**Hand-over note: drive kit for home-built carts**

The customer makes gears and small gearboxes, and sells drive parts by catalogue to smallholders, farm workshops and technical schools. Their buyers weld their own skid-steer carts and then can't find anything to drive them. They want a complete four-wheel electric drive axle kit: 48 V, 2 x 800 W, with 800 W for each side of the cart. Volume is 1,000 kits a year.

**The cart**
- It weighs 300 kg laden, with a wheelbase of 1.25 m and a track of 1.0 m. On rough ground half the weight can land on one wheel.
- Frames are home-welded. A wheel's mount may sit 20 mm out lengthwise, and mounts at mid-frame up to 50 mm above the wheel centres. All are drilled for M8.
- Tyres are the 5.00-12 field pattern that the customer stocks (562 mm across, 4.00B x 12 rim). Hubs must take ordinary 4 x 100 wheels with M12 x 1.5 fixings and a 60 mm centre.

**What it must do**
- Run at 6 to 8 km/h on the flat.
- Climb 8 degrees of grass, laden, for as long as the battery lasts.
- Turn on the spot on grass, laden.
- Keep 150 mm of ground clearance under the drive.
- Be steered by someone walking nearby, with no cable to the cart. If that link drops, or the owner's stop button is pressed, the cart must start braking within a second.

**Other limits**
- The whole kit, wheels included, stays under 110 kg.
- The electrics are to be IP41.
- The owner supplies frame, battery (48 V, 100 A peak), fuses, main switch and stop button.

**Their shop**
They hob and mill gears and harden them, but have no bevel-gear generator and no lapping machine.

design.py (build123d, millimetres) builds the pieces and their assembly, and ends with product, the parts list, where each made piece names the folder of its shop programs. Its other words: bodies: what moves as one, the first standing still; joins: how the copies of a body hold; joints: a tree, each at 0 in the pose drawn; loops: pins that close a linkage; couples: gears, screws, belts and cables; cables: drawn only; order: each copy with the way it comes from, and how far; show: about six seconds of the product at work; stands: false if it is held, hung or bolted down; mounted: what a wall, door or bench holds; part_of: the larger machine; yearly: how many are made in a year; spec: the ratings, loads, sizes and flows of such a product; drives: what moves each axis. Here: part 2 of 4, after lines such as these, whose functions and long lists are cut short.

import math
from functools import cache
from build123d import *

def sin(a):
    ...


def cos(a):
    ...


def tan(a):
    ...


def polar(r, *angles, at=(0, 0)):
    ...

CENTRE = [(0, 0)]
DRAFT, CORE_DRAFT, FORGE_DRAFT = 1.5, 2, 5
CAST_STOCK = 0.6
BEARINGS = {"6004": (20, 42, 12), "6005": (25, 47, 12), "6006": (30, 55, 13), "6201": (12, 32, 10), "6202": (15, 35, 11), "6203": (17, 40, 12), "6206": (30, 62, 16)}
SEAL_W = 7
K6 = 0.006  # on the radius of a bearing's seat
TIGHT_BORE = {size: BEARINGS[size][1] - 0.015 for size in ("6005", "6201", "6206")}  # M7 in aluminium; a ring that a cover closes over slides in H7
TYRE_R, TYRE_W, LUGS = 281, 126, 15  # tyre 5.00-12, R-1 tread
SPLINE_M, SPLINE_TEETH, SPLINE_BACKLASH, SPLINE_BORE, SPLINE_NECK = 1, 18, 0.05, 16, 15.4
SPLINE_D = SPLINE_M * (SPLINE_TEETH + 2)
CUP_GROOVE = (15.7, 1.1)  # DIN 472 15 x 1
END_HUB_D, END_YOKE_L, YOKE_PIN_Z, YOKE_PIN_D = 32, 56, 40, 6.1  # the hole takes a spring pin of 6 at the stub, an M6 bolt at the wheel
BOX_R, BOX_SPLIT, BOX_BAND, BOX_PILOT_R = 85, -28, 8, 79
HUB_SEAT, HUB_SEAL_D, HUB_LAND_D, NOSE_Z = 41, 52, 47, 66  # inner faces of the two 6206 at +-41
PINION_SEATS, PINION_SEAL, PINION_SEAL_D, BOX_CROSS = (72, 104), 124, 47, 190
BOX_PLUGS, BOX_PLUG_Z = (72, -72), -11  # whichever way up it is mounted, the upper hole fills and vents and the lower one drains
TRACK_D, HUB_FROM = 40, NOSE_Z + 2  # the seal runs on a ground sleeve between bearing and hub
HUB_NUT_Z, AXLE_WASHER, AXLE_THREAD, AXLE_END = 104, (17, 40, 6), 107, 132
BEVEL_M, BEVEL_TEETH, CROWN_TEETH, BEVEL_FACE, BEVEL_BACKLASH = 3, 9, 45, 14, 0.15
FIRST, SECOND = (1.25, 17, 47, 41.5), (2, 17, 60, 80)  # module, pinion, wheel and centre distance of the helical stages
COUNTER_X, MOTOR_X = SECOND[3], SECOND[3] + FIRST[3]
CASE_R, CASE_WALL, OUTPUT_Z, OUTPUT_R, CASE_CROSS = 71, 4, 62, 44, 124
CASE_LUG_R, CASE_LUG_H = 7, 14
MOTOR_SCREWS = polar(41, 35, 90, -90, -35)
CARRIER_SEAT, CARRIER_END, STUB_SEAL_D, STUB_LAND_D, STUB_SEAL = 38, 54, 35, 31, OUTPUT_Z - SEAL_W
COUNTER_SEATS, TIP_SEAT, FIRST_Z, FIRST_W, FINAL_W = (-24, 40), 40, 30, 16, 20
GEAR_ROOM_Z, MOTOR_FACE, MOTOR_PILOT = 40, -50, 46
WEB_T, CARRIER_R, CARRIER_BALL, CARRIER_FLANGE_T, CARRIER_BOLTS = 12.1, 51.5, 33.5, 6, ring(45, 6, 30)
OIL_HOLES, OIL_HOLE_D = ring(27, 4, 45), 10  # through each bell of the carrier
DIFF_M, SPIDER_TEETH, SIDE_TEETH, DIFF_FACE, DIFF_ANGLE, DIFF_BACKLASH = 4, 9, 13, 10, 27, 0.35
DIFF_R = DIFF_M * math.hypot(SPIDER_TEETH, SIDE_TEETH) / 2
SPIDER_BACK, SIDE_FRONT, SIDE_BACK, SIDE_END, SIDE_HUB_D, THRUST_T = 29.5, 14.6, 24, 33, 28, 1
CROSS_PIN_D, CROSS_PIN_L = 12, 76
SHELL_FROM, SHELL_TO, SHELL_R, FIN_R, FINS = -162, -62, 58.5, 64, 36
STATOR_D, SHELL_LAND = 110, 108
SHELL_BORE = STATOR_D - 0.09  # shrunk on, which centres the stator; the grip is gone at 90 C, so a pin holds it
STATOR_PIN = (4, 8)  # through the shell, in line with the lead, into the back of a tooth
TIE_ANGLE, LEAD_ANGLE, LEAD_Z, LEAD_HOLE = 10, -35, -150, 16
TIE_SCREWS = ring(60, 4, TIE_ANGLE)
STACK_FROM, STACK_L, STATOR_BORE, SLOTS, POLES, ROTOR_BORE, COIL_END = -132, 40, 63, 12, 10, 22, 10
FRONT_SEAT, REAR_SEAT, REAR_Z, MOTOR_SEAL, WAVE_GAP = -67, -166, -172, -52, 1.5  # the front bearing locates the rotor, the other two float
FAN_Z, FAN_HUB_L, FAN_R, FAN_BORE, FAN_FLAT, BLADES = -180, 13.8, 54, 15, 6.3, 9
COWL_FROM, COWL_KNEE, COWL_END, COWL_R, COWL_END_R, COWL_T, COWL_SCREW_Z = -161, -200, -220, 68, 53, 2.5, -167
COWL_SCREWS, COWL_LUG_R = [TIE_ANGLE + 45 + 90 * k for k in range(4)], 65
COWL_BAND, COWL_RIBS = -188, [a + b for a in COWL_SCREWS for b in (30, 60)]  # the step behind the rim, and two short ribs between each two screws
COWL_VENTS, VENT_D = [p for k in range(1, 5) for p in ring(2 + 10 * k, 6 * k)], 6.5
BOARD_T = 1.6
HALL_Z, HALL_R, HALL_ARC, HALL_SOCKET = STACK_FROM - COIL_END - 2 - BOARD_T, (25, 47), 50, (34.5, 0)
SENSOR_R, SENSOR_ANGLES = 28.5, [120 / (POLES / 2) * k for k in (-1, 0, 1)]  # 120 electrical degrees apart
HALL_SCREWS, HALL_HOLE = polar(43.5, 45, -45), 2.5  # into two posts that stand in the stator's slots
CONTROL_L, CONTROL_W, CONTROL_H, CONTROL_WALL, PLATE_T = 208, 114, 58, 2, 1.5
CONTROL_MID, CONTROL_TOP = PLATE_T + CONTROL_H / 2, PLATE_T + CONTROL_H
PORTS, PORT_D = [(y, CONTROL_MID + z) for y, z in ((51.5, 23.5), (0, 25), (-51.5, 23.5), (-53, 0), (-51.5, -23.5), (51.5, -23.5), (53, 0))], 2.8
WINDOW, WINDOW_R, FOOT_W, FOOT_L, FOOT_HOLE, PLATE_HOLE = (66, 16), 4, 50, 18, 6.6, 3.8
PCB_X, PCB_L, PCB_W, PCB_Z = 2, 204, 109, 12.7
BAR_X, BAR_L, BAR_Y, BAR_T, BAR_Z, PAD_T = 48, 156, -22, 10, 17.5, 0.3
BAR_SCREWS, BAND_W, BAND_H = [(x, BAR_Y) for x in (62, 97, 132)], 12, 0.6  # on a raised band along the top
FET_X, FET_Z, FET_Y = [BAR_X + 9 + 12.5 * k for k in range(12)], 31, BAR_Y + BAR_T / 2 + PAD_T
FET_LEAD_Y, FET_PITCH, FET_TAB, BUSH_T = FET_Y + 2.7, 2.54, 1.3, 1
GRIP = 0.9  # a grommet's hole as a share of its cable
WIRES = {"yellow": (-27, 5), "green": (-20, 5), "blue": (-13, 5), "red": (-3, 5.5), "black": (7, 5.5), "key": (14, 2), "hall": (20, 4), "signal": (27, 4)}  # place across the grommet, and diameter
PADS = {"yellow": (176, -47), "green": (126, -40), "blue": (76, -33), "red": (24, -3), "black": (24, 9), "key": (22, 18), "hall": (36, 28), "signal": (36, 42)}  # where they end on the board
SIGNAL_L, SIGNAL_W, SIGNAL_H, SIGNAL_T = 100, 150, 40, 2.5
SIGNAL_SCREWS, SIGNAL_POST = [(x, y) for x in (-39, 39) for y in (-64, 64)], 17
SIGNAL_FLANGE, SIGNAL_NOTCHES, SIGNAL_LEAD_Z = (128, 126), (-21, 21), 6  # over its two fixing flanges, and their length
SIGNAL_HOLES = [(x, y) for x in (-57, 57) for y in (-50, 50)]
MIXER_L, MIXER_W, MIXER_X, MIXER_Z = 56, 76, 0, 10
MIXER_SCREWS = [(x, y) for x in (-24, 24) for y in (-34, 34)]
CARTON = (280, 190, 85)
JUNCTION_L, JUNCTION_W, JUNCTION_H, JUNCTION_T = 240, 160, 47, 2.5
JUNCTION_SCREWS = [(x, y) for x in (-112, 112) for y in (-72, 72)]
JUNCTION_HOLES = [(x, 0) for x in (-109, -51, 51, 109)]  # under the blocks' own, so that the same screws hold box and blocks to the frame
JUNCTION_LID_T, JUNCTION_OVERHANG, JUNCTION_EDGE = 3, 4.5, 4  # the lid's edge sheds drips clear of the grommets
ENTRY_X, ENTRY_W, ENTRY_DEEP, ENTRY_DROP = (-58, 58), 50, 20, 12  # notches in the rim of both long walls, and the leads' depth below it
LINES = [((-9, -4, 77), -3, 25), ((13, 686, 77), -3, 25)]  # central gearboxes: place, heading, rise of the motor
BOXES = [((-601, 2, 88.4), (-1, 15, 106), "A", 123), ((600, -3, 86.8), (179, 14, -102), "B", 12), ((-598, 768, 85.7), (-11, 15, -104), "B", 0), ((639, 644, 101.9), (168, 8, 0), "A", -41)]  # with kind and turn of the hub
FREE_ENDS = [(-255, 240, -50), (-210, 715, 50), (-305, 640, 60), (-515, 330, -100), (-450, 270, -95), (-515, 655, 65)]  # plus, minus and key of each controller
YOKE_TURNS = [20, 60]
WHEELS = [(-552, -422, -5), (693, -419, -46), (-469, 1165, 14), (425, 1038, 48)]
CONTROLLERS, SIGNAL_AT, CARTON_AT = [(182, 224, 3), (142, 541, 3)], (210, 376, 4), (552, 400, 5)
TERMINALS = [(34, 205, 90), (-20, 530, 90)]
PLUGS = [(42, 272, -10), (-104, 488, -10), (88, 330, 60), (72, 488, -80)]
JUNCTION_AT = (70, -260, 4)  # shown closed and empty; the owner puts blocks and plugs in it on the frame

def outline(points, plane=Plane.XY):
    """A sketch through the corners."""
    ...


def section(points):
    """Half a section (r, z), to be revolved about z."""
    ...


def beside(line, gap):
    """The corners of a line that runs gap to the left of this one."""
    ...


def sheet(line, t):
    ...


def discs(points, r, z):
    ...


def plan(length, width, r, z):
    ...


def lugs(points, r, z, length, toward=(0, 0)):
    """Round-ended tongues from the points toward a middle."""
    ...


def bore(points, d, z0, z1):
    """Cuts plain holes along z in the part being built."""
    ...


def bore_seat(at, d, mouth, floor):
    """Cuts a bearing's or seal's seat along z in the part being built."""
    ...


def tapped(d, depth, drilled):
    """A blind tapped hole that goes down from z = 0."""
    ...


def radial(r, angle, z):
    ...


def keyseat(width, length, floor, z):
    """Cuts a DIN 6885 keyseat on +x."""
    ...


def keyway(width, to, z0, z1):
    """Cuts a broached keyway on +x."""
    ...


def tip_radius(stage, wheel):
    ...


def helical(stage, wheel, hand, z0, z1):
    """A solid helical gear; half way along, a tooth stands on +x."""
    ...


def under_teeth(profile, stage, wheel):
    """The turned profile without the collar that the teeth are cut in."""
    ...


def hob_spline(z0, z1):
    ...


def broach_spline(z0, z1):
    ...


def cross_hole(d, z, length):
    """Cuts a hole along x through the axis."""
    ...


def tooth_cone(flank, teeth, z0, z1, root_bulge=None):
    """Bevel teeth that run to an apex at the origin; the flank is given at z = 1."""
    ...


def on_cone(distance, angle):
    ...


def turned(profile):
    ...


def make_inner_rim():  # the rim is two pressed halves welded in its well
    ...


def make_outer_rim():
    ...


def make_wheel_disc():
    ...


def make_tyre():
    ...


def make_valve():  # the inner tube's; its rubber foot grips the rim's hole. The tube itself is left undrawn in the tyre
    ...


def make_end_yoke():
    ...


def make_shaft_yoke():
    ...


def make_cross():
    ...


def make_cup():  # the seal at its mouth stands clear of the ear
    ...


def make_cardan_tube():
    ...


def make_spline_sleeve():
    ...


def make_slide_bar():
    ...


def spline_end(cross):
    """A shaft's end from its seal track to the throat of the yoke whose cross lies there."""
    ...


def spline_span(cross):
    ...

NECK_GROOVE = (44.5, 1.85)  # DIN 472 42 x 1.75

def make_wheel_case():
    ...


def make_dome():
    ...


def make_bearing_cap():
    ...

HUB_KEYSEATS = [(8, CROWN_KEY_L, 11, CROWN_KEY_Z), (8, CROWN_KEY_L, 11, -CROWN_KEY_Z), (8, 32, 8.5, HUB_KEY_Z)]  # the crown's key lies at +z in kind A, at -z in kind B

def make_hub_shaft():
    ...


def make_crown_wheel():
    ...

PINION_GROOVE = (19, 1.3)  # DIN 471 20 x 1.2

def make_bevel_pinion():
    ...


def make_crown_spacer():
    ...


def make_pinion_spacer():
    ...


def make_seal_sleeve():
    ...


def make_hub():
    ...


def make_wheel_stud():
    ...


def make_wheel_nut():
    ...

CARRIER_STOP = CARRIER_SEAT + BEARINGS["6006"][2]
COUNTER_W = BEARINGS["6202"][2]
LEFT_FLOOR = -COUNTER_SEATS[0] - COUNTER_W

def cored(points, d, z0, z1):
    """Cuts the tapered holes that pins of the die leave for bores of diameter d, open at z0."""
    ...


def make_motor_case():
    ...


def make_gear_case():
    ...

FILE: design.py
WINDOW_FLAT, PIN_END, PIN_PLAY = SPIDER_BACK + THRUST_T + 0.1, CROSS_PIN_L / 2 + 0.5, 0.06
WINDOW_QUARTER = [(PIN_END, CROSS_PIN_D / 2 + PIN_PLAY, 3.5), (WINDOW_FLAT, CROSS_PIN_D / 2 + PIN_PLAY), (WINDOW_FLAT, CARRIER_BALL, 18)]
GEAR_WINDOW = [(p[0] * x, p[1] * y, *p[2:]) for x, y in ((1, 1), (-1, 1), (-1, -1), (1, -1)) for p in WINDOW_QUARTER[::x * y]]


def make_final_gear():
    with BuildPart() as gear:
        add(helical(SECOND, 1, 1, -FINAL_W / 2, FINAL_W / 2))
        for side in (1, -1):
            bore(CENTRE, 2 * CARRIER_R, side * WEB_T / 2, side * FINAL_W)
        extrude(outline(GEAR_WINDOW), amount=FINAL_W, both=True, mode=Mode.SUBTRACT)
        bore(CARRIER_BOLTS, 6.2, -FINAL_W, FINAL_W)
    return gear.part


THRUST_Z, CARRIER_FACE = SIDE_BACK + THRUST_T + 0.1, WEB_T / 2
CARRIER_OUTSIDE = [(SPLINE_D / 2, CARRIER_END, -0.5), (13, CARRIER_END, -0.5), (13, CARRIER_STOP), (15 + K6, CARRIER_STOP, -0.8), (15 + K6, CARRIER_SEAT), (18.5, CARRIER_SEAT), (21, 32, 3), (27, 30, 6), (37, 17, 12), (37.5, CARRIER_FACE + CARRIER_FLANGE_T, 1),
                   (CARRIER_R - 0.02, CARRIER_FACE + CARRIER_FLANGE_T, -0.5), (CARRIER_R - 0.02, CARRIER_FACE, -0.5)]
CARRIER_INSIDE = [(CARRIER_BALL, CARRIER_FACE), (32, 18, 20), (23, THRUST_Z, 1), (SIDE_HUB_D / 2 + 0.03, THRUST_Z, -0.5), (SIDE_HUB_D / 2 + 0.03, SIDE_END + 0.5), (SPLINE_D / 2, SIDE_END + 0.5, -0.5)]


def make_carrier_half():
    with BuildPart() as half:
        revolve(section(CARRIER_OUTSIDE + CARRIER_INSIDE), Axis.Z)
        bore(CARRIER_BOLTS, 6.2, CARRIER_FACE, CARRIER_FACE + CARRIER_FLANGE_T)
        bore(OIL_HOLES, OIL_HOLE_D, CARRIER_FACE, CARRIER_SEAT)
    return half.part


def diff_cones(teeth):
    """Pitch, tip and root angle of a differential gear."""
    pitch = math.degrees(math.atan2(teeth, SPIDER_TEETH + SIDE_TEETH - teeth))
    return pitch, pitch + 6.1, pitch - 7.7


def diff_flank(teeth):
    """A spherical involute, as (radius at z = 1, half the tooth's angle), and the radius of the root."""
    pitch, tip, root = diff_cones(teeth)
    base = math.degrees(math.asin(sin(pitch) * cos(DIFF_ANGLE)))
    inv = lambda a: math.degrees(math.acos(cos(a) / cos(base)) / sin(base) - math.acos(tan(base) / tan(a)))
    half = lambda a: 90 / teeth - math.degrees(DIFF_BACKLASH / DIFF_M / teeth) + inv(pitch) - inv(a)
    start = max(root, base + 0.5)
    return [(tan(a), half(max(a, start)) + 0.3 * max(start - a, 0)) for a in (root + 1 + (tip - root - 0.5) * k / 6 for k in range(7))], tan(root)


def diff_teeth(teeth, z0, z1):
    flank, root = diff_flank(teeth)
    return tooth_cone(flank, teeth, z0, z1, root)


def diff_blank(teeth, front, back):
    """Toe, face and back cone, from the front face to the back one."""
    pitch, tip, root = diff_cones(teeth)
    toe, heel = on_cone(DIFF_R - DIFF_FACE, tip), on_cone(DIFF_R, tip)
    return [(toe[0] - (front - toe[1]) / tan(pitch), front), toe, heel, (heel[0] - (back - heel[1]) / tan(pitch), back)]


SPIDER_FRONT = 19.4
SPIDER_BLANK, SIDE_BLANK = diff_blank(SPIDER_TEETH, SPIDER_FRONT, SPIDER_BACK), diff_blank(SIDE_TEETH, SIDE_FRONT, SIDE_BACK)
SPIDER_BORE = CROSS_PIN_D + 0.05
SIDE_HUB = [(SIDE_HUB_D / 2, SIDE_BACK), (SIDE_HUB_D / 2, SIDE_END, -0.5), (SPLINE_BORE / 2, SIDE_END, -1)]


def make_spider_pinion():
    with BuildPart() as gear:
        revolve(section([(0, SPIDER_FRONT), *SPIDER_BLANK, (0, SPIDER_BACK)]), Axis.Z)
        add(diff_teeth(SPIDER_TEETH, 14, 34), mode=Mode.INTERSECT)
        bore(CENTRE, SPIDER_BORE, 14, 34)
    return gear.part


def make_side_gear():
    with BuildPart() as gear:
        revolve(section([(SPLINE_BORE / 2, SIDE_FRONT), *SIDE_BLANK, *SIDE_HUB]), Axis.Z)
        add(diff_teeth(SIDE_TEETH, 8, 36), mode=Mode.INTERSECT)
        broach_spline(8, 36)
    return gear.part


CROSS_PIN = [(0, -CROSS_PIN_L / 2), (CROSS_PIN_D / 2, -CROSS_PIN_L / 2, -2.5), (CROSS_PIN_D / 2, CROSS_PIN_L / 2, -2.5), (0, CROSS_PIN_L / 2)]
STUB_CLIP = SIDE_FRONT - PINION_GROOVE[1]
STUB_R, STUB_NECK, STUB_JOURNAL = SPLINE_D / 2 - 0.02, 27.5, 36.5  # the hob runs out inside the side gear's hub, which leaves 17 of journal in the carrier
STUB = [(0, 6.4), (6, 6.4), (STUB_R, 11.5), (STUB_R, STUB_CLIP), (PINION_GROOVE[0] / 2, STUB_CLIP), (PINION_GROOVE[0] / 2, SIDE_FRONT), (STUB_R, SIDE_FRONT), (STUB_R, STUB_NECK - 2.5),
        (SPLINE_NECK / 2, STUB_NECK, 1), (SPLINE_NECK / 2, STUB_JOURNAL - 1.5, 1), (STUB_R, STUB_JOURNAL), *[(min(p[0], STUB_R), *p[1:]) for p in spline_end(CASE_CROSS)]]


def make_cross_pin():
    return turned(CROSS_PIN)


def make_output_stub():
    with BuildPart() as stub:
        revolve(section(STUB), Axis.Z)
        hob_spline(STUB[0][1], STUB_NECK)
        hob_spline(*spline_span(CASE_CROSS))
        cross_hole(YOKE_PIN_D, CASE_CROSS - YOKE_PIN_Z, 30)
    return stub.part


GEAR_FROM, GEAR_TO, PINION_HALF = FIRST_Z - FIRST_W / 2, FIRST_Z + FIRST_W / 2, FINAL_W / 2 + 1
COUNTERSHAFT = [(0, COUNTER_SEATS[0]), (7.5 + K6, COUNTER_SEATS[0], -0.8), (7.5 + K6, -LEFT_FLOOR), (10, -LEFT_FLOOR), (10, -PINION_HALF), (tip_radius(SECOND, 0), -PINION_HALF), (tip_radius(SECOND, 0), PINION_HALF),
                (13, PINION_HALF), (13, GEAR_FROM), (10.02, GEAR_FROM), (10.02, COUNTER_SEATS[1], -0.5), (7.5 + K6, COUNTER_SEATS[1]), (7.5 + K6, COUNTER_SEATS[1] + COUNTER_W, -0.8), (0, COUNTER_SEATS[1] + COUNTER_W)]
COUNTER_KEYSEAT, COUNTER_KEYWAY = (6, 14, 6.5, FIRST_Z), (6, 12.8)


def make_countershaft():
    with BuildPart() as shaft:
        revolve(section(under_teeth(COUNTERSHAFT, SECOND, 0)), Axis.Z)
        add(helical(SECOND, 0, -1, -PINION_HALF, PINION_HALF))
        keyseat(*COUNTER_KEYSEAT)
    return shaft.part


COUNTER_BORE = [(10.5, GEAR_FROM), (10, GEAR_FROM + 0.5), (10, GEAR_TO)]


def make_counter_gear():
    with BuildPart() as gear:
        add(helical(FIRST, 1, -1, GEAR_FROM, GEAR_TO))
        revolve(section([(0, GEAR_FROM), *COUNTER_BORE, (0, GEAR_TO)]), Axis.Z, mode=Mode.SUBTRACT)
        keyway(*COUNTER_KEYWAY, GEAR_FROM, GEAR_TO)
    return gear.part


# ---------------------------------------------------------------- motor
STACK_TO, FAN_END, REAR_STOP, REAR_FLOOR = STACK_FROM + STACK_L, FAN_Z - FAN_HUB_L - 0.2, REAR_SEAT + BEARINGS["6203"][2], REAR_SEAT - WAVE_GAP
STACK_MIDDLE = STACK_FROM + STACK_L / 2
FAN_GROOVE = (14.3, 1.1)  # DIN 471 15 x 1
ROTOR_SHAFT = [(0, FAN_END - 5), (FAN_BORE / 2, FAN_END - 5, -0.8), (FAN_BORE / 2, FAN_END - FAN_GROOVE[1]), (FAN_GROOVE[0] / 2, FAN_END - FAN_GROOVE[1]), (FAN_GROOVE[0] / 2, FAN_END), (FAN_BORE / 2, FAN_END), (FAN_BORE / 2, FAN_Z),
               (8.5 + K6, FAN_Z, -0.5), (8.5 + K6, REAR_STOP), (ROTOR_BORE / 2 + 0.02, REAR_STOP, -0.5), (ROTOR_BORE / 2 + 0.02, STACK_TO), (15, STACK_TO), (15, FRONT_SEAT),
               (12.5 + K6, FRONT_SEAT), (12.5 + K6, -43), (9, -37, 2), (9, GEAR_FROM - 1),
               (tip_radius(FIRST, 0), GEAR_FROM - 1), (tip_radius(FIRST, 0), GEAR_TO + 1), (8.5, GEAR_TO + 1), (8.5, TIP_SEAT - 0.5), (5.995, TIP_SEAT - 0.5), (5.995, TIP_SEAT + BEARINGS["6201"][2], -0.8), (0, TIP_SEAT + BEARINGS["6201"][2])]
ROTOR_KEYSEAT = (6, 32, 7.5, STACK_MIDDLE)


def make_rotor_shaft():
    with BuildPart() as shaft:
        revolve(section(under_teeth(ROTOR_SHAFT, FIRST, 0)), Axis.Z)
        add(helical(FIRST, 0, 1, GEAR_FROM - 1, GEAR_TO + 1))
        keyseat(*ROTOR_KEYSEAT)
        extrude(outline([(FAN_FLAT, -9), (12, -9), (12, 9), (FAN_FLAT, 9)], Plane.XY.offset(FAN_Z)), amount=30, dir=(0, 0, -1), mode=Mode.SUBTRACT)
    return shaft.part


def shell_section(inside):
    with BuildSketch() as shell:
        Circle(SHELL_R)
        for a in (360 * k / FINS for k in range(FINS)):
            if (a - TIE_ANGLE) % 90 and abs(a - 360 - LEAD_ANGLE) > 10:
                add(Rot(0, 0, a) * outline([(SHELL_R - 1, -1.4), (FIN_R, -0.9, 0.7), (FIN_R, 0.9, 0.7), (SHELL_R - 1, 1.4)]))
        add(lugs(TIE_SCREWS, 5, 0, 6))
        Circle(inside / 2, mode=Mode.SUBTRACT)
        with Locations(*TIE_SCREWS):
            Circle(2.75, mode=Mode.SUBTRACT)
    return shell.sketch


SHELL_MOUTH = 4


def make_motor_shell():
    with BuildPart() as shell:
        extrude(Pos(0, 0, SHELL_FROM) * shell_section(SHELL_LAND), amount=SHELL_TO - SHELL_FROM, dir=(0, 0, 1))
        bore_seat(CENTRE, SHELL_BORE, SHELL_FROM, STACK_TO)
        bore(CENTRE, SHELL_BORE, SHELL_TO - SHELL_MOUTH, SHELL_TO)
        with Locations(radial(SHELL_R, LEAD_ANGLE, LEAD_Z)):
            Cylinder(LEAD_HOLE / 2, 12, mode=Mode.SUBTRACT)
        with Locations(radial(SHELL_R, LEAD_ANGLE, STACK_MIDDLE)):
            Cylinder(STATOR_PIN[0] / 2, 12, mode=Mode.SUBTRACT)
    return shell.part


PILOT_R, FRONT_STOP, MOTOR_SEAL_D, MOTOR_LAND_D, MOTOR_RELIEF_D = SHELL_BORE / 2 - 0.02, FRONT_SEAT + BEARINGS["6005"][2], 37, 32, 39
FRONT_MOUTH, FRONT_GROOVE = FRONT_SEAT - 6, (49.5, 1.85)  # a circlip DIN 472 47 x 1.75 holds the front bearing against the helical pinion's thrust
FRONT_FACE = [(17, MOTOR_FACE + 5), (MOTOR_PILOT / 2 - 0.02, MOTOR_FACE + 5, -0.5), (MOTOR_PILOT / 2 - 0.02, MOTOR_FACE), (67, MOTOR_FACE)]
FRONT_PILOT = [(50, SHELL_TO - 3), (PILOT_R, SHELL_TO - 3, -0.5), (PILOT_R, SHELL_TO), (67, SHELL_TO)]
REAR_PILOT = [(50, SHELL_FROM + 3), (PILOT_R, SHELL_FROM + 3, -0.5), (PILOT_R, SHELL_FROM), (67, SHELL_FROM)]


@cache
def front_casting():
    s, face = CAST_STOCK, MOTOR_FACE + CAST_STOCK
    with BuildPart() as shield:
        revolve(section([(0, face + 5), (23.5, face + 5), (23.8, face), (SHELL_R - 0.4, face), (SHELL_R, SHELL_TO - s), (55.8, SHELL_TO - s), (55.6, SHELL_TO - 3 - s), (0, SHELL_TO - 3 - s)]), Axis.Z)
        extrude(lugs(TIE_SCREWS, 5.5, SHELL_TO - s, 5), amount=face - SHELL_TO + s, taper=CORE_DRAFT)
        revolve(section([(0, FRONT_SEAT - 1), (52.5, FRONT_SEAT - 1), (51.7, MOTOR_FACE - 4, 2), (0, MOTOR_FACE - 4)]), Axis.Z, mode=Mode.SUBTRACT)
        extrude(discs(CENTRE, 28, MOTOR_FACE - 3), amount=FRONT_MOUTH - MOTOR_FACE + 3, taper=3)
        extrude(discs(MOTOR_SCREWS, 6, MOTOR_FACE - 3), amount=-11, taper=3)
        cored(CENTRE, BEARINGS["6005"][1], FRONT_MOUTH, FRONT_STOP - s)
        cored(CENTRE, MOTOR_LAND_D + 0.8, FRONT_STOP - 1, MOTOR_SEAL + 1)
        cored(CENTRE, MOTOR_SEAL_D, face + 5, MOTOR_SEAL + s)
    return shield.part


def make_front_shield():
    with BuildPart() as shield:
        add(front_casting())
        revolve(section([*FRONT_FACE, (67, 0), (17, 0)]), Axis.Z, mode=Mode.SUBTRACT)
        revolve(section([*FRONT_PILOT, (67, -80), (50, -80)]), Axis.Z, mode=Mode.SUBTRACT)
        bore_seat(CENTRE, TIGHT_BORE["6005"], FRONT_MOUTH, FRONT_STOP)
        bore(CENTRE, FRONT_GROOVE[0], FRONT_SEAT - FRONT_GROOVE[1], FRONT_SEAT)
        bore(CENTRE, MOTOR_RELIEF_D, FRONT_STOP, FRONT_STOP + 0.5)
        bore_seat(CENTRE, MOTOR_SEAL_D, MOTOR_SEAL + SEAL_W, MOTOR_SEAL)
        bore(TIE_SCREWS, 5, SHELL_TO, MOTOR_FACE)
        bore(MOTOR_SCREWS, 6, SHELL_TO - 3, MOTOR_FACE)
    return shield.part


@cache
def rear_casting():
    top = SHELL_FROM + CAST_STOCK
    with BuildPart() as shield:
        revolve(section([(0, REAR_Z), (SHELL_R - 0.4, REAR_Z, 1.5), (SHELL_R, top), (55.8, top), (55.6, top + 3), (0, top + 3)]), Axis.Z)
        extrude(lugs(TIE_SCREWS, 5.2, top, 5), amount=REAR_Z - top, taper=CORE_DRAFT)
        for a in COWL_SCREWS:
            extrude(Rot(0, 0, a) * outline([(50, -3.8), (COWL_LUG_R + 0.1, -3.8, 1.5), (COWL_LUG_R + 0.1, 3.8, 1.5), (50, 3.8)], Plane.XY.offset(top)), amount=top - REAR_Z, dir=(0, 0, -1), taper=DRAFT)
        revolve(section([(0, top + 4), (52.2, top + 4), (51.7, REAR_Z + 3.5, 2), (0, REAR_Z + 3.5)]), Axis.Z, mode=Mode.SUBTRACT)
        extrude(discs(CENTRE, 24.5, REAR_Z + 3), amount=REAR_STOP - REAR_Z - 3, taper=3)
        cored(CENTRE, BEARINGS["6203"][1], REAR_STOP, REAR_FLOOR + CAST_STOCK)
        cored(CENTRE, 29, REAR_FLOOR + 1, REAR_Z)
    return shield.part


def make_rear_shield():
    with BuildPart() as shield:
        add(rear_casting())
        revolve(section([*REAR_PILOT, (67, -140), (50, -140)]), Axis.Z, mode=Mode.SUBTRACT)
        bore_seat(CENTRE, BEARINGS["6203"][1], REAR_STOP, REAR_FLOOR)
        bore(TIE_SCREWS, 5.5, REAR_Z, SHELL_FROM)
        with Locations(*[radial(COWL_LUG_R - 7, a, COWL_SCREW_Z) for a in COWL_SCREWS]):
            Cylinder(2, 16, mode=Mode.SUBTRACT)
    return shield.part


def make_fan():
    with BuildPart() as fan:
        revolve(section([(0, FAN_Z), (FAN_R, FAN_Z), (FAN_R - 0.1, FAN_Z - 2), (10.3, FAN_Z - 2, 1), (10, FAN_Z - FAN_HUB_L), (0, FAN_Z - FAN_HUB_L)]), Axis.Z)
        for k in range(BLADES):
            extrude(Rot(0, 0, 360 * k / BLADES) * outline([(18, -1), (FAN_R - 2, -1), (FAN_R - 2, 1), (18, 1)], Plane.XY.offset(FAN_Z - 1)), amount=20, dir=(0, 0, -1), taper=0.8)
        with BuildSketch(Plane.XY.offset(FAN_Z)):
            Circle(FAN_BORE / 2 + 0.16)
            split(bisect_by=Plane.YZ.offset(FAN_FLAT + 0.16), keep=Keep.BOTTOM)
        extrude(amount=-FAN_HUB_L, taper=0.55, mode=Mode.SUBTRACT)
    return fan.part


def cowl_moulding():
    line = [(0, COWL_END), (COWL_END_R, COWL_END, 5), (COWL_R - 1.1, COWL_KNEE, 6), (COWL_R, COWL_FROM)]
    inside = beside(line, COWL_T)
    with BuildPart() as cowl:
        revolve(section([*line[:3], (COWL_R - 0.95, COWL_BAND), (COWL_R - 0.45, COWL_BAND), line[-1], (inside[-1][0], COWL_FROM), *inside[-2::-1]]), Axis.Z)
        extrude(discs(polar(COWL_R - 0.4, *COWL_RIBS), 1.8, COWL_FROM), amount=-16, taper=1)
        bore(COWL_VENTS, VENT_D, COWL_END, COWL_END + COWL_T)
    return cowl.part


def make_cowl():
    with BuildPart() as cowl:
        add(cowl_moulding())
        with Locations(*[radial(COWL_R, a, COWL_SCREW_Z) for a in COWL_SCREWS]):
            Cylinder(2.25, 8, mode=Mode.SUBTRACT)
    return cowl.part


def make_stator():
    with BuildPart() as stator:
        with BuildSketch(Plane.XY.offset(STACK_FROM)):
            Circle(STATOR_BORE / 2 + 2.5)
            with PolarLocations(STATOR_BORE / 2, SLOTS, 180 / SLOTS):
                Rectangle(8, 3, mode=Mode.SUBTRACT)
            with PolarLocations(41, SLOTS):
                Rectangle(18, 9)
            Circle(STATOR_BORE / 2, mode=Mode.SUBTRACT)
            add(discs(CENTRE, STATOR_D / 2, 0) - discs(CENTRE, 48, 0))
        extrude(amount=STACK_L)
        with Locations(radial(SHELL_R, 0, STACK_MIDDLE)):
            Cylinder(STATOR_PIN[0] / 2, 2 * STATOR_PIN[1] + 1, mode=Mode.SUBTRACT)
    return stator.part


def make_winding():
    with BuildPart() as winding:
        for k in range(SLOTS):
            with BuildSketch(Plane.YZ.rotated((0, 0, 360 * k / SLOTS)).offset(35)):
                with Locations((0, STACK_MIDDLE)):
                    RectangleRounded(17.5, STACK_L + 2 * COIL_END, 7)
                    Rectangle(9, STACK_L, mode=Mode.SUBTRACT)
            extrude(amount=12)
        revolve(section([(36, STACK_FROM - COIL_END), (40, STACK_FROM - COIL_END), (40, STACK_FROM - COIL_END + 2), (36, STACK_FROM - COIL_END + 2)]), Axis.Z)
    return winding.part


def make_sensor_holder():  # part of the stator's end insulator: it sets the board and the three sensors true to the teeth
    face, coils, inner, outer = HALL_Z + BOARD_T, STACK_FROM - COIL_END, SENSOR_R - 2.5, SENSOR_R + 2.5
    with BuildPart() as holder:
        for r0, r1, z0, z1, start, sweep in ((37, 47, face, coils, -HALL_ARC, 2 * HALL_ARC), (inner, outer, coils, coils + 5.5, -37, 74), (inner, 38, face, coils, -37, 6), (inner, 38, face, coils, 31, 6)):
            revolve(Rot(0, 0, start) * section([(r0, z0), (r1, z0), (r1, z1), (r0, z1)]), Axis.Z, sweep)
        extrude(discs(HALL_SCREWS, 2.4, coils), amount=COIL_END + 4)
        bore(HALL_SCREWS, 1.7, face, face + 7)
        with Locations(*[Rot(0, 0, a) * Pos(SENSOR_R, 0, coils) for a in SENSOR_ANGLES]):
            Box(2.4, 4.6, 12, mode=Mode.SUBTRACT)
    return holder.part


def make_rotor():
    with BuildPart() as rotor:
        with BuildSketch(Plane.XY.offset(STACK_FROM - 3)):
            Circle(STATOR_BORE / 2 - 0.6)
            with PolarLocations(STATOR_BORE / 2, POLES):
                Rectangle(7, 2.5, mode=Mode.SUBTRACT)
            Circle(ROTOR_BORE / 2, mode=Mode.SUBTRACT)
        extrude(amount=STACK_L + 3)
        keyway(6, 13.8, STACK_FROM - 3, STACK_TO)
    return rotor.part


HALL_OUTLINE = (polar(HALL_R[1], -HALL_ARC, 0, HALL_ARC), polar(HALL_R[0], HALL_ARC, 0, -HALL_ARC))


def make_hall_board():
    with BuildPart() as board:
        with BuildSketch():
            with BuildLine():
                for arc, other in (HALL_OUTLINE, HALL_OUTLINE[::-1]):
                    ThreePointArc(*arc)
                    Line(arc[2], other[0])
            make_face()
        extrude(amount=BOARD_T)
        bore(HALL_SCREWS, HALL_HOLE, 0, BOARD_T)
    return board.part


def make_lead_grommet():
    with BuildPart() as grommet:
        revolve(section([(6, -5.2), (8.6, -5.2), (8.6, -4.2), (LEAD_HOLE / 2, -4.2), (LEAD_HOLE / 2, 0), (9.5, 0), (9.5, 2), (7.2, 9), (6, 9)]), Axis.Z)
    return grommet.part


# ---------------------------------------------------------------- controller and signal box
def controller_section():
    w = CONTROL_W / 2
    with BuildSketch() as case:
        with Locations((0, CONTROL_MID)):
            RectangleRounded(CONTROL_W, CONTROL_H, 6)
            RectangleRounded(CONTROL_W - 2 * CONTROL_WALL, CONTROL_H - 2 * CONTROL_WALL, 4, mode=Mode.SUBTRACT)
        with Locations((BAR_Y, CONTROL_TOP)):
            Rectangle(BAND_W, 2 * BAND_H)
        with Locations(*[(y * (w - 3), PCB_Z + z) for y in (-1, 1) for z in (-0.95, BOARD_T + 0.95)]):
            Rectangle(4, 1.5)
        with Locations(*PORTS):
            Circle(3.8)
            Circle(PORT_D / 2, mode=Mode.SUBTRACT)
        for y, z in PORTS:
            way = Vector(-y, 0) if z == CONTROL_MID else Vector(-math.copysign(bool(y), y), math.copysign(1, CONTROL_MID - z))
            with Locations(Vector(y, z) + way.normalized() * 2):
                Rectangle(4, 1.4, rotation=math.degrees(math.atan2(way.Y, way.X)), mode=Mode.SUBTRACT)
    return case.sketch


def make_controller_case():
    with BuildPart() as case:
        extrude(Plane.YZ * controller_section(), amount=CONTROL_L, dir=(1, 0, 0))
        bore(BAR_SCREWS, 4.5, CONTROL_TOP - CONTROL_WALL, CONTROL_TOP + BAND_H)
    return case.part


PLATE_FOOT = 2 * PLATE_T  # height at which the foot's bend begins
PLATE = [(-FOOT_W / 2, PLATE_FOOT), (-CONTROL_W / 2, PLATE_FOOT, 3), (-CONTROL_W / 2, CONTROL_TOP, 6), (CONTROL_W / 2, CONTROL_TOP, 6), (CONTROL_W / 2, PLATE_FOOT, 3), (FOOT_W / 2, PLATE_FOOT)]
FOOT_HOLES = [(-FOOT_L + 7, y) for y in (-15, 15)]


def make_end_plate():
    with BuildPart() as plate:
        extrude(outline(PLATE, Plane.YZ), amount=PLATE_T, dir=(-1, 0, 0))
        extrude(outline(sheet([(-PLATE_T / 2, PLATE_FOOT + 1), (-PLATE_T / 2, PLATE_T / 2, 1.5 * PLATE_T), (-FOOT_L, PLATE_T / 2)], PLATE_T), Plane.XZ), amount=FOOT_W / 2, both=True)
        with Locations(*[(0, y, z) for y, z in PORTS]):
            Cylinder(PLATE_HOLE / 2, 2 * PLATE_T, rotation=(0, 90, 0), mode=Mode.SUBTRACT)
        bore(FOOT_HOLES, FOOT_HOLE, 0, PLATE_T)
    return plate.part


def window(grow, x):
    with BuildSketch(Plane.YZ.offset(x)) as sketch:
        with Locations((0, CONTROL_MID)):
            RectangleRounded(WINDOW[0] + 2 * grow, WINDOW[1] + 2 * grow, WINDOW_R + grow)
    return sketch.sketch


def make_cable_plate():
    with BuildPart() as plate:
        add(make_end_plate())
        extrude(window(0, 0), amount=-PLATE_T, mode=Mode.SUBTRACT)
    return plate.part


def make_wire_grommet():
    with BuildPart() as grommet:
        extrude(window(0, 0), amount=-PLATE_T)
        extrude(window(2.5, -PLATE_T), amount=-4)
        extrude(window(0.8, 0), amount=2)
        for y, d in WIRES.values():
            with Locations((0, y, CONTROL_MID)):
                Cylinder(GRIP * d / 2, 14, rotation=(0, 90, 0), mode=Mode.SUBTRACT)
    return grommet.part


FET_LEADS = [(x + k * FET_PITCH, FET_LEAD_Y) for x in FET_X for k in (-1, 0, 1)]
BAR_THREAD, BAR_TOP = (4, 9, 12), CONTROL_TOP - CONTROL_WALL


def make_controller_board():
    with BuildPart() as board:
        extrude(outline([(PCB_X, -PCB_W / 2), (PCB_X + PCB_L, -PCB_W / 2), (PCB_X + PCB_L, PCB_W / 2), (PCB_X, PCB_W / 2)]), amount=BOARD_T, dir=(0, 0, 1))
        bore(FET_LEADS, 1.1, 0, BOARD_T)
        bore([PADS[wire] for wire, (_, d) in WIRES.items() if d >= 5], 4.4, 0, BOARD_T)
    return board.part


def make_heat_bar():
    with BuildPart() as bar:
        with Locations((BAR_X, BAR_Y, BAR_Z)):
            Box(BAR_L, BAR_T, BAR_TOP - BAR_Z, align=(Align.MIN, Align.CENTER, Align.MIN))
        with Locations(*[(x, BAR_Y, FET_Z) for x in FET_X]):
            Cylinder(1.5, BAR_T, rotation=(90, 0, 0), mode=Mode.SUBTRACT)
        with Locations(*[(*p, BAR_TOP) for p in BAR_SCREWS]):
            add(tapped(*BAR_THREAD), mode=Mode.SUBTRACT)
    return bar.part


def make_thermal_pad():
    with BuildPart() as pad:
        with BuildSketch(Plane.XZ.offset(-FET_Y)):
            with Locations((BAR_X + BAR_L / 2, BAR_Z + 10)):
                Rectangle(BAR_L, 20)
            with Locations(*[(x, FET_Z) for x in FET_X]):
                Circle(1.6, mode=Mode.SUBTRACT)
        extrude(amount=PAD_T)
    return pad.part


def make_mosfet():  # TO-220; origin on its back, at the hole
    with BuildPart() as fet:
        extrude(outline([(-5, 2.8), (5, 2.8), (5, -12.8), (-5, -12.8)], Plane.XZ), amount=FET_TAB, dir=(0, 1, 0))
        extrude(outline([(-5, -3.6), (5, -3.6), (5, -12.8), (-5, -12.8)], Plane.XZ), amount=4.5, dir=(0, 1, 0))
        with Locations(*[(k * FET_PITCH, FET_LEAD_Y - FET_Y, -12) for k in (-1, 0, 1)]):
            Box(0.8, 0.5, FET_Z - PCB_Z - 11, align=(Align.CENTER, Align.CENTER, Align.MAX))
        Cylinder(1.85, 4, rotation=(90, 0, 0), mode=Mode.SUBTRACT)
    return fet.part


def make_insulating_bush():  # keeps the screw off the live tab
    return turned([(1.55, 0.1 - FET_TAB), (1.8, 0.1 - FET_TAB), (1.8, 0), (3.05, 0), (3.05, BUSH_T), (1.55, BUSH_T)])


MIXER_POSTS = [(MIXER_X + x, y) for x, y in MIXER_SCREWS]


def make_signal_base():
    with BuildPart() as base:
        extrude(plan(SIGNAL_L, SIGNAL_W, 8, 0), amount=SIGNAL_T)
        extrude(plan(*SIGNAL_FLANGE, 5, 0), amount=SIGNAL_T)
        extrude(discs(MIXER_POSTS, 3.2, SIGNAL_T), amount=MIXER_Z - SIGNAL_T, taper=1)
        bore(MIXER_POSTS, 2.3, 1.2, MIXER_Z)
        bore(SIGNAL_HOLES, 5, 0, SIGNAL_T)
        with BuildSketch(Plane.XY.offset(SIGNAL_T)):  # a lip that centres the cover
            for inset, mode in ((SIGNAL_T + 0.3, Mode.ADD), (SIGNAL_T + 1.8, Mode.SUBTRACT)):
                RectangleRounded(SIGNAL_L - 2 * inset, SIGNAL_W - 2 * inset, 8 - inset, mode=mode)
            with Locations((-SIGNAL_L / 2, 0)):
                Rectangle(12, 60, mode=Mode.SUBTRACT)
        extrude(amount=1.5)
        extrude(discs(SIGNAL_SCREWS, 5.4, SIGNAL_T), amount=SIGNAL_POST - SIGNAL_T, taper=1)
        extrude(discs(SIGNAL_SCREWS, 3.5, 0), amount=SIGNAL_POST - 2, taper=1, mode=Mode.SUBTRACT)
        bore(SIGNAL_SCREWS, 3.2, 0, SIGNAL_POST)
    return base.part


def notch(grow, x):
    top = 2 * SIGNAL_LEAD_Z - SIGNAL_T + grow
    return outline([(-4 - grow, SIGNAL_T), (4 + grow, SIGNAL_T), (3.5 + grow, top, 3), (-3.5 - grow, top, 3)], Plane.YZ.offset(x))


def make_signal_cover():
    h = SIGNAL_H - SIGNAL_T
    with BuildPart() as cover:
        extrude(plan(SIGNAL_L, SIGNAL_W, 8, SIGNAL_T), amount=h, taper=CORE_DRAFT)
        fillet(cover.edges().group_by(Axis.Z)[-1], 3)
        extrude(plan(SIGNAL_L - 2 * SIGNAL_T, SIGNAL_W - 2 * SIGNAL_T, 8 - SIGNAL_T, SIGNAL_T), amount=h - SIGNAL_T, taper=CORE_DRAFT, mode=Mode.SUBTRACT)
        extrude(discs(SIGNAL_SCREWS, 3.3, h), amount=SIGNAL_POST - h, taper=0.8)
        extrude(discs(SIGNAL_SCREWS, 1.25, SIGNAL_POST), amount=h - SIGNAL_POST, taper=0.5, mode=Mode.SUBTRACT)
        for y in SIGNAL_NOTCHES:
            extrude(Pos(-SIGNAL_L / 2, y) * notch(0, -1), amount=6, dir=(1, 0, 0), mode=Mode.SUBTRACT)
    return cover.part


def make_box_grommet():  # x from the wall's outside
    with BuildPart() as grommet:
        for grow, x, length in ((1.2, -1.2, 1.2), (0.15, 0, SIGNAL_T + 0.3), (1.2, SIGNAL_T + 0.3, 1.2)):
            extrude(notch(grow, x), amount=length, dir=(1, 0, 0))
        cross_hole(GRIP * WIRES["signal"][1], SIGNAL_LEAD_Z, 12)
    return grommet.part


def make_cable_tie():  # drawn tight on a signal cable, behind its grommet
    with BuildPart() as tie:
        extrude(discs(CENTRE, 2.9, 0), amount=2.5)
        extrude(Pos(4.4, 0) * plan(4, 4, 0.5, 0), amount=2.5)
        bore(CENTRE, WIRES["signal"][1], 0, 2.5)
    return tie.part


def make_mixer_board():
    with BuildPart() as board:
        Box(MIXER_L, MIXER_W, BOARD_T, align=(Align.CENTER, Align.CENTER, Align.MIN))
        bore(MIXER_SCREWS, 3.2, 0, BOARD_T)
    return board.part


def make_receiver():
    with BuildPart() as receiver:
        extrude(plan(22, 36, 2, 0), amount=12)
        with Locations((0, -14, 12)):
            Box(17, 8, 12, mode=Mode.SUBTRACT)
    return receiver.part


def make_carton():
    with BuildPart() as carton:
        Box(*CARTON, align=(Align.CENTER, Align.CENTER, Align.MIN))
        with Locations((0, 0, 1)):
            Box(*[v - 2 for v in CARTON], align=(Align.CENTER, Align.CENTER, Align.MIN), mode=Mode.SUBTRACT)
    return carton.part


STICKS = [(-46, 2), (46, 2)]


def make_transmitter():  # about its middle, aerial toward +y
    with BuildPart() as radio:
        extrude(outline([(-78, -66, 16), (-48, -66, 8), (-38, -56, 8), (38, -56, 8), (48, -66, 8), (78, -66, 16), (80, 42, 14), (56, 64, 14), (-56, 64, 14), (-80, 42, 14)]), amount=38, dir=(0, 0, 1))
        fillet(radio.edges().group_by(Axis.Z)[-1], 6)
        with Locations((0, 70, 16)):
            Box(34, 22, 14)
        with Locations(*[(x, 58, 24) for x in (-52, 52)]):
            Cylinder(2, 26, rotation=(90, 0, 0))
        extrude(Pos(0, -37) * plan(70, 24, 3, 38), amount=-1.5, mode=Mode.SUBTRACT)
        extrude(plan(30, 30, 3, 38), amount=2)
        bore(STICKS, 46, 32, 38)
    return radio.part


def make_gimbal():
    return turned([(0, 32), (23, 32), (23, 39), (19, 39), (17, 35), (9, 35), (7, 40), (2, 41), (2, 50), (4, 50), (4, 60, 1), (0, 60)])

TERMINAL_STUDS, LID_L, LID_LIP = [(16 * k, 0) for k in (-1, 0, 1)], 49, 16


def make_terminal_block():
    with BuildPart() as block:
        extrude(plan(68, 38, 3, 0), amount=22)
        with Locations(*[(*p, 22) for p in TERMINAL_STUDS]):
            Box(13, 40, 30, mode=Mode.SUBTRACT)
        bore(TERMINAL_STUDS, 5, 1, 8)
        bore(polar(29, 0, 180), 4.5, 0, 22)  # to screw it to the frame, through the junction box's floor
        with Locations((0, 19, LID_LIP), (0, -19, LID_LIP)):
            Box(LID_L, 1.2, 1.5, mode=Mode.SUBTRACT)
    return block.part


def make_terminal_lid():  # it clips over the studs and their lugs
    with BuildPart() as lid:
        extrude(outline([(-20.5, 15), (-20.5, 24, 2), (20.5, 24, 2), (20.5, 15), (19, 15), (19, 22), (-19, 22), (-19, 15)], Plane.YZ), amount=LID_L / 2, both=True)
        with Locations((0, 19, LID_LIP), (0, -19, LID_LIP)):
            Box(LID_L, 1.2, 1.5)
    return lid.part


def make_terminal_stud():  # M5 stud with two ring lugs under its nut
    with BuildPart() as stud:
        extrude(discs(CENTRE, 2.5, 1), amount=18)
        with Locations((0, 0, 8)):
            Box(9, 30, 2)
        with BuildSketch(Plane.XY.offset(9)):
            RegularPolygon(4, 6, major_radius=False)
        extrude(amount=5)
    return stud.part


def make_plug():  # both halves of a keyed 6-way connector, latched
    with BuildPart() as plug:
        with Locations((-7, 0, 0)):
            Box(20, 17, 12, align=(Align.CENTER, Align.CENTER, Align.MIN))
        with Locations((10, 0, 1)):
            Box(14, 14, 10, align=(Align.CENTER, Align.CENTER, Align.MIN))
        with Locations((4, 0, 12)):
            Box(16, 5, 3)
    return plug.part


def make_junction_tray():
    inside = JUNCTION_H - JUNCTION_T
    with BuildPart() as tray:
        extrude(plan(JUNCTION_L, JUNCTION_W, 8, 0), amount=JUNCTION_H)
        extrude(plan(JUNCTION_L - 2 * JUNCTION_T, JUNCTION_W - 2 * JUNCTION_T, 8 - JUNCTION_T, JUNCTION_T), amount=inside, mode=Mode.SUBTRACT)
        extrude(discs(JUNCTION_SCREWS, 6, JUNCTION_T), amount=inside)
        bore(JUNCTION_SCREWS, 2.5, JUNCTION_H - 14, JUNCTION_H)
        bore(JUNCTION_HOLES, 4.5, 0, JUNCTION_T)
        with Locations(*[(x, 0, JUNCTION_H) for x in ENTRY_X]):
            Box(ENTRY_W, JUNCTION_W + 10, 2 * ENTRY_DEEP, mode=Mode.SUBTRACT)
    return tray.part


def make_junction_lid():
    low, gap = JUNCTION_H - JUNCTION_EDGE, JUNCTION_OVERHANG - 1.5
    with BuildPart() as lid:
        extrude(plan(JUNCTION_L + 2 * JUNCTION_OVERHANG, JUNCTION_W + 2 * JUNCTION_OVERHANG, 8 + JUNCTION_OVERHANG, low), amount=JUNCTION_EDGE + JUNCTION_LID_T)
        extrude(plan(JUNCTION_L + 2 * gap, JUNCTION_W + 2 * gap, 8 + gap, low), amount=JUNCTION_EDGE, mode=Mode.SUBTRACT)
        bore(JUNCTION_SCREWS, 3.2, JUNCTION_H, JUNCTION_H + JUNCTION_LID_T)
    return lid.part


def make_entry_grommet(leads):  # y from the wall's outside; slit from each hole up to the rim, to lay the leads in
    with BuildPart() as grommet:
        for grow, y, length in ((1.5, 0, 1.5), (0.15, -JUNCTION_T - 0.3, JUNCTION_T + 0.3), (1.5, -JUNCTION_T - 1.8, 1.5)):
            with Locations((0, y, JUNCTION_H)):
                Box(ENTRY_W + 2 * grow, length, ENTRY_DEEP + grow, align=(Align.CENTER, Align.MIN, Align.MAX))
        for x, d in leads:
            with Locations((x, 0, JUNCTION_H - ENTRY_DROP)):
                Cylinder(GRIP * d / 2, 14, rotation=(90, 0, 0), mode=Mode.SUBTRACT)
    return grommet.part


FERRULES = {"battery": (7, 3.9, 12), "key": (3, 1.4, 8)}  # DIN 46228-4: collar, sleeve and its length


def make_ferrule(collar, sleeve, length):  # its mouth at the origin
    return turned([(0, 0), (collar / 2, 0), (collar / 2, 7, -0.5), (sleeve / 2, 7), (sleeve / 2, 7 + length), (0, 7 + length)])


# ---------------------------------------------------------------- standard parts
def raceway(size, play):
    d, outside, width = BEARINGS[size]
    r, near, far = d / 2 + 0.16 * (outside - d) + play, 0.3 * width - play, 0.7 * width + play
    return [(r, 0), (r, near), (r + 1.5, near), (r + 1.5, far), (r, far), (r, width)]


@cache
def make_inner_ring(size):
    d, _, width = BEARINGS[size]
    return turned([(d / 2, 0), *raceway(size, 0), (d / 2, width)])


@cache
def make_outer_ring(size):
    _, outside, width = BEARINGS[size]
    return turned([(outside / 2, 0, -0.3), (outside / 2, width, -0.3), *raceway(size, 0.05)[::-1]])


def make_seal(d, outside):  # air side at z = 0; its rubber rim is 0.2 over the bore, its lip drawn as fitted
    r, h = d / 2, (outside - d) / 2
    return turned([*[(r + a * (h + 0.1), b * SEAL_W) for a, b in ((0.93, 0), (1, 0.1), (1, 0.9), (0.93, 1), (0.76, 1), (0.72, 0.28))], *[(r + a * SEAL_W, b * SEAL_W) for a, b in ((0.3, 0.28), (0.34, 0.8), (0.23, 0.95), (0, 0.72), (0.2, 0.28), (0.22, 0))]])


def make_circlip(groove, t, width, outside):
    way = 1 if outside else -1
    with BuildPart() as clip:
        with BuildSketch():
            add(discs(CENTRE, groove / 2 + max(way * width, 0), 0) - discs(CENTRE, groove / 2 + min(way * width, 0), 0))
            with Locations(*polar(groove / 2 + way * 0.7 * width, -90 - 330 / groove, -90 + 330 / groove)):
                Circle(0.65 * width)
                Circle(0.3 * width, mode=Mode.SUBTRACT)
            Rectangle(2.4, groove, align=(Align.CENTER, Align.MAX), mode=Mode.SUBTRACT)
        extrude(amount=t)
    return clip.part


def make_key(width, length, height):
    with BuildPart() as key:
        with BuildSketch():
            SlotOverall(length, width)
        extrude(amount=height)
        chamfer(key.faces().sort_by(Axis.Z)[0].edges() + key.faces().sort_by(Axis.Z)[-1].edges(), 0.3)
    return key.part


def make_washer(inside, outside, t):
    return turned([(inside / 2, 0), (outside / 2, 0), (outside / 2, t), (inside / 2, t)])


def make_wave_washer():  # 0.4 strip, squeezed from 3.2; its crests press on both faces
    line = [(-24, 0), (-12, WAVE_GAP + 0.1, 20), (0, -0.1, 20), (12, WAVE_GAP + 0.1, 20), (24, 0)]
    with BuildPart() as washer:
        extrude(outline(sheet(line, 0.4), Plane.XZ), amount=22, both=True)
        revolve(section([(16.5, -2), (19.75, -2), (19.75, 4), (16.5, 4)]), Axis.Z, mode=Mode.INTERSECT)
    return washer.part


def make_o_ring(d, cord):
    with BuildPart() as o_ring:
        Torus((d + cord) / 2, cord / 2)
    return o_ring.part


def make_pin(d, length, inside=0):
    return turned([(inside / 2, 0), (d / 2, 0, -0.4), (d / 2, length, -0.4), (inside / 2, length)])


def hexagon(flats, z):
    with BuildSketch(Plane.XY.offset(z)) as sketch:
        RegularPolygon(flats / 2, 6, major_radius=False)
    return sketch.sketch


def shank(d, length):
    return [(0, -length), (d / 2, -length, -0.1 * d), (d / 2, 0)]


def make_socket_screw(d, length, head, height, key, edge):
    with BuildPart() as screw:
        revolve(section([*shank(d, length), (head / 2, 0), (head / 2, height, edge), (0, height)]), Axis.Z)
        extrude(hexagon(key, height), amount=-0.55 * height, mode=Mode.SUBTRACT)
    return screw.part


def make_pan_screw(d, length, head, height, point=0):
    with BuildPart() as screw:
        revolve(section([*([(0, -length), (0.3, -length), (d / 2, point - length), (d / 2, 0)] if point else shank(d, length)), (head / 2, 0), (head / 2, height, 0.55 * height), (0, height)]), Axis.Z)
        with Locations(Pos(0, 0, height), Pos(0, 0, height) * Rot(0, 0, 90)):
            Box(0.5 * head, 0.2 * d, height, mode=Mode.SUBTRACT)
    return screw.part


def make_bolt(d, length, flats, height):
    with BuildPart() as bolt:
        revolve(section([*shank(d, length), (0, 0)]), Axis.Z)
        extrude(hexagon(flats, 0), amount=height)
    return bolt.part


def make_nut(d, flats, height, collar=0):
    with BuildPart() as nut:
        extrude(hexagon(flats, 0), amount=height)
        revolve(section([(0, 0), (0.499 * flats, 0), (0.6 * flats, 0.08 * flats), (0.6 * flats, height - 0.08 * flats), (0.499 * flats, height), (0, height)]), Axis.Z, mode=Mode.INTERSECT)
        if collar:
            revolve(section([(0, height), (0.47 * flats, height), (0.4 * flats, height + collar), (0, height + collar)]), Axis.Z)
        bore(CENTRE, d, 0, height + collar)
    return nut.part


def make_taper_plug():  # DIN 906 M10 x 1
    with BuildPart() as plug:
        revolve(section([*shank(10, 8), (0, 0)]), Axis.Z)
        extrude(hexagon(5, 0), amount=-4, mode=Mode.SUBTRACT)
    return plug.part


def make_vent_plug():  # the same, with a sintered filter under its socket
    with BuildPart() as plug:
        add(make_taper_plug())
        bore(CENTRE, 2, -8, 0)
    return plug.part


def make_breather():  # M10 x 1; it vents under its cap
    with BuildPart() as breather:
        revolve(section([(1.5, -8), *shank(10, 8)[1:], (7.5, 0), (7.5, 3), (5, 3), (5, 7), (9.5, 7), (9.5, 15, 3), (0, 15), (0, 12), (1.5, 12)]), Axis.Z)
        cross_hole(1.5, 5.5, 12)
    return breather.part


def make_filler():  # M10 x 1, with a grip
    with BuildPart() as plug:
        revolve(section([*shank(10, 8), (8, 0), (8, 3), (0, 3)]), Axis.Z)
        extrude(plan(18, 26, 3, 3), amount=9, taper=4)
    return plug.part


# ---------------------------------------------------------------- where each link lies
FLIP = Rot(180, 0, 0)
ALONG_X = Plane((0, 0, 0), x_dir=(0, 0, 1), z_dir=(1, 0, 0)).location


def up(z):
    return Pos(0, 0, z)


def way_of(place, local=(0, 0, 1)):
    return (place * Pos(*local)).position - place.position


def frame(at, x, z):
    return Plane(at, x_dir=x, z_dir=z).location


def cardan(stub, box, kind, hub_turn):
    """The places of the links from one output stub to its hub."""
    near, far, neck = (stub * up(CASE_CROSS)).position, (box * Pos(BOX_CROSS, 0, 0)).position, way_of(box, (1, 0, 0))
    along, first = (far - near).normalized(), way_of(stub, (1, 0, 0))
    ears = along.cross(first).normalized()
    last = ears.cross(neck).normalized()
    crown_side = FLIP if kind == "B" else Location()
    x, y = (last.dot(way_of(box * crown_side * ALONG_X, v)) for v in ((1, 0, 0), (0, 1, 0)))
    turn, side, pitch = math.degrees(math.atan2(y, x)), -1 if kind == "B" else 1, 360 / CROWN_TEETH
    spin = -side * turn * BEVEL_TEETH / CROWN_TEETH
    hub = box * Rot(0, 0, spin + pitch * round((hub_turn - spin) / pitch))
    return {"stub": stub, "cross": frame(near, first, first.cross(ears)), "bar": frame(near, ears, -along), "tube": frame(far, ears, along), "outer cross": frame(far, ears, ears.cross(last)),
            "pinion": frame(box.position, last, neck), "hub": hub, "crown": hub * crown_side, "box": box}


# Central gearboxes, near then far; what there are four of goes near left, near right, far left, far right
UNITS = [Pos(*at) * Rot(0, 0, heading) * Rot(rise, 0, 0) * Plane.YZ.location for at, heading, rise in LINES]
LEFT = [u * FLIP for u in UNITS]
MOTORS = [u * Pos(MOTOR_X, 0, 0) for u in UNITS]
STATORS = [m * Rot(0, 0, LEAD_ANGLE) for m in MOTORS]
COUNTERS = [u * Pos(COUNTER_X, 0, 0) for u in UNITS]
CARRIERS = [u * Rot(0, 0, 360 / SECOND[2] * round(a * SECOND[2] / 360)) for u, a in zip(UNITS, YOKE_TURNS)]
HALVES = [c * turn for c in CARRIERS for turn in (Rot(0, 180, 0), Location())]
SPIDERS = [h * ALONG_X for h in HALVES]
STUBS = [h * Rot(0, 0, 180) for h in HALVES]
OUTPUTS = [p for pair in zip(LEFT, UNITS) for p in pair]
SHAFTS = [cardan(stub, Pos(*at) * Rot(0, 0, z) * Rot(0, y, 0) * Rot(x, 0, 0), kind, turn) for stub, (at, (z, y, x), kind, turn) in zip(STUBS, BOXES)]
ENDS, HUBS, CROWNS, PINIONS, BARS, TUBES = ([s[k] for s in SHAFTS] for k in ("box", "hub", "crown", "pinion", "bar", "tube"))
NECKS = [e * ALONG_X for e in ENDS]
VENTS, DRAINS = zip(*[sorted((e * radial(BOX_R - 0.4, a, BOX_PLUG_Z) for a in BOX_PLUGS), key=lambda p: -p.position.Z) for e in ENDS])
END_YOKES = [p for s in SHAFTS for p in (s["stub"] * up(CASE_CROSS), s["pinion"] * up(BOX_CROSS))]
SHAFT_YOKES = [s[k] for s in SHAFTS for k in ("bar", "tube")]
CROSSES = [s[k] for s in SHAFTS for k in ("cross", "outer cross")]
CUPS = [y * Rot(0, a, 0) for y in END_YOKES + SHAFT_YOKES for a in (90, -90)]
WHEELS_AT = [Pos(x, y, TYRE_W / 2) * Rot(0, 0, a) for x, y, a in WHEELS]
CONTROLS, BLOCKS, CONNECTORS, LEAD_ENDS = ([Pos(x, y, 0) * Rot(0, 0, a) for x, y, a in places] for places in (CONTROLLERS, TERMINALS, PLUGS, FREE_ENDS))
PLATES = [c * p for c in CONTROLS for p in (Location(), Pos(CONTROL_L, 0, 0) * Rot(0, 0, 180))]
SIGNAL, PACKING, JUNCTION = (Pos(x, y, 0) * Rot(0, 0, a) for x, y, a in (SIGNAL_AT, CARTON_AT, JUNCTION_AT))
TIES = [c * Pos(2.05, WIRES[wire][0], CONTROL_MID) for c in CONTROLS for wire in ("hall", "signal")] + [SIGNAL * Pos(SIGNAL_T + 1.55 - SIGNAL_L / 2, y, SIGNAL_LEAD_Z) for y in SIGNAL_NOTCHES]
RECEIVER = SIGNAL * Pos(10, 56, SIGNAL_T) * Rot(0, 0, -90)
RADIO = PACKING * Pos(-22, 14, CARTON[2]) * Rot(0, 0, -90)

if __name__ == "__main__":
    inner_rim, outer_rim, wheel_disc, tyre, valve = make_inner_rim(), make_outer_rim(), make_wheel_disc(), make_tyre(), make_valve()
    end_yoke, shaft_yoke, cross, cup, cup_clip = make_end_yoke(), make_shaft_yoke(), make_cross(), make_cup(), make_circlip(CUP_GROOVE[0], 1, 1.7, False)
    tube, sleeve, slide_bar, yoke_pin = make_cardan_tube(), make_spline_sleeve(), make_slide_bar(), make_pin(YOKE_PIN_D, END_HUB_D - 2, 3.7)
    yoke_bolt, seal_sleeve, vent_plug, stator_pin = make_bolt(6, 45, 10, 4), make_seal_sleeve(), make_vent_plug(), make_pin(*STATOR_PIN, 2.4)
    wheel_case, dome, cap, hub_shaft, crown, pinion, hub = make_wheel_case(), make_dome(), make_bearing_cap(), make_hub_shaft(), make_crown_wheel(), make_bevel_pinion(), make_hub()
    crown_spacer, pinion_spacer, crown_key, hub_key = make_crown_spacer(), make_pinion_spacer(), make_key(*HUB_KEYSEATS[0][:2], 7), make_key(*HUB_KEYSEATS[2][:2], 7)
    mounting_bolt, mounting_nut, cap_screw, oil_plug = make_bolt(8, 100, 13, 5.3), make_nut(8, 13, 6.8), make_socket_screw(5, 12, 9.5, 2.75, 3, 2.5), make_taper_plug()
    wheel_stud, wheel_nut, axle_washer, axle_nut = make_wheel_stud(), make_wheel_nut(), make_washer(*AXLE_WASHER), make_nut(16, 24, 14.8, 4.8)
    hub_seal, pinion_seal, stub_seal, motor_seal = make_seal(TRACK_D, HUB_SEAL_D), make_seal(20, PINION_SEAL_D), make_seal(2 * STUB_R, STUB_SEAL_D), make_seal(25, MOTOR_SEAL_D)
    shaft_clip, neck_clip, fan_clip = make_circlip(PINION_GROOVE[0], 1.2, 2.6, True), make_circlip(NECK_GROOVE[0], 1.75, 4.1, False), make_circlip(FAN_GROOVE[0], 1, 2.2, True)
    motor_case, gear_case, final_gear, carrier_half, cross_pin = make_motor_case(), make_gear_case(), make_final_gear(), make_carrier_half(), make_cross_pin()
    spider, side_gear, stub, countershaft, counter_gear = make_spider_pinion(), make_side_gear(), make_output_stub(), make_countershaft(), make_counter_gear()
    spider_washer, side_washer, counter_key, rotor_key = make_washer(12.1, 24, THRUST_T), make_washer(29, 40, THRUST_T), make_key(*COUNTER_KEYSEAT[:2], 6), make_key(*ROTOR_KEYSEAT[:2], 6)
    case_screw, motor_screw, carrier_bolt = (make_socket_screw(6, length, 10, 6, 5, -0.6) for length in (25, 75, 35))
    lock_nut, dowel, breather, filler = make_nut(6, 10, 5.2, 1.8), make_pin(6.01, 2 * CASE_LUG_H), make_breather(), make_filler()
    rotor_shaft, shell, front_shield, rear_shield, fan, cowl = make_rotor_shaft(), make_motor_shell(), make_front_shield(), make_rear_shield(), make_fan(), make_cowl()
    stator, winding, rotor, hall_board, lead_grommet = make_stator(), make_winding(), make_rotor(), make_hall_board(), make_lead_grommet()
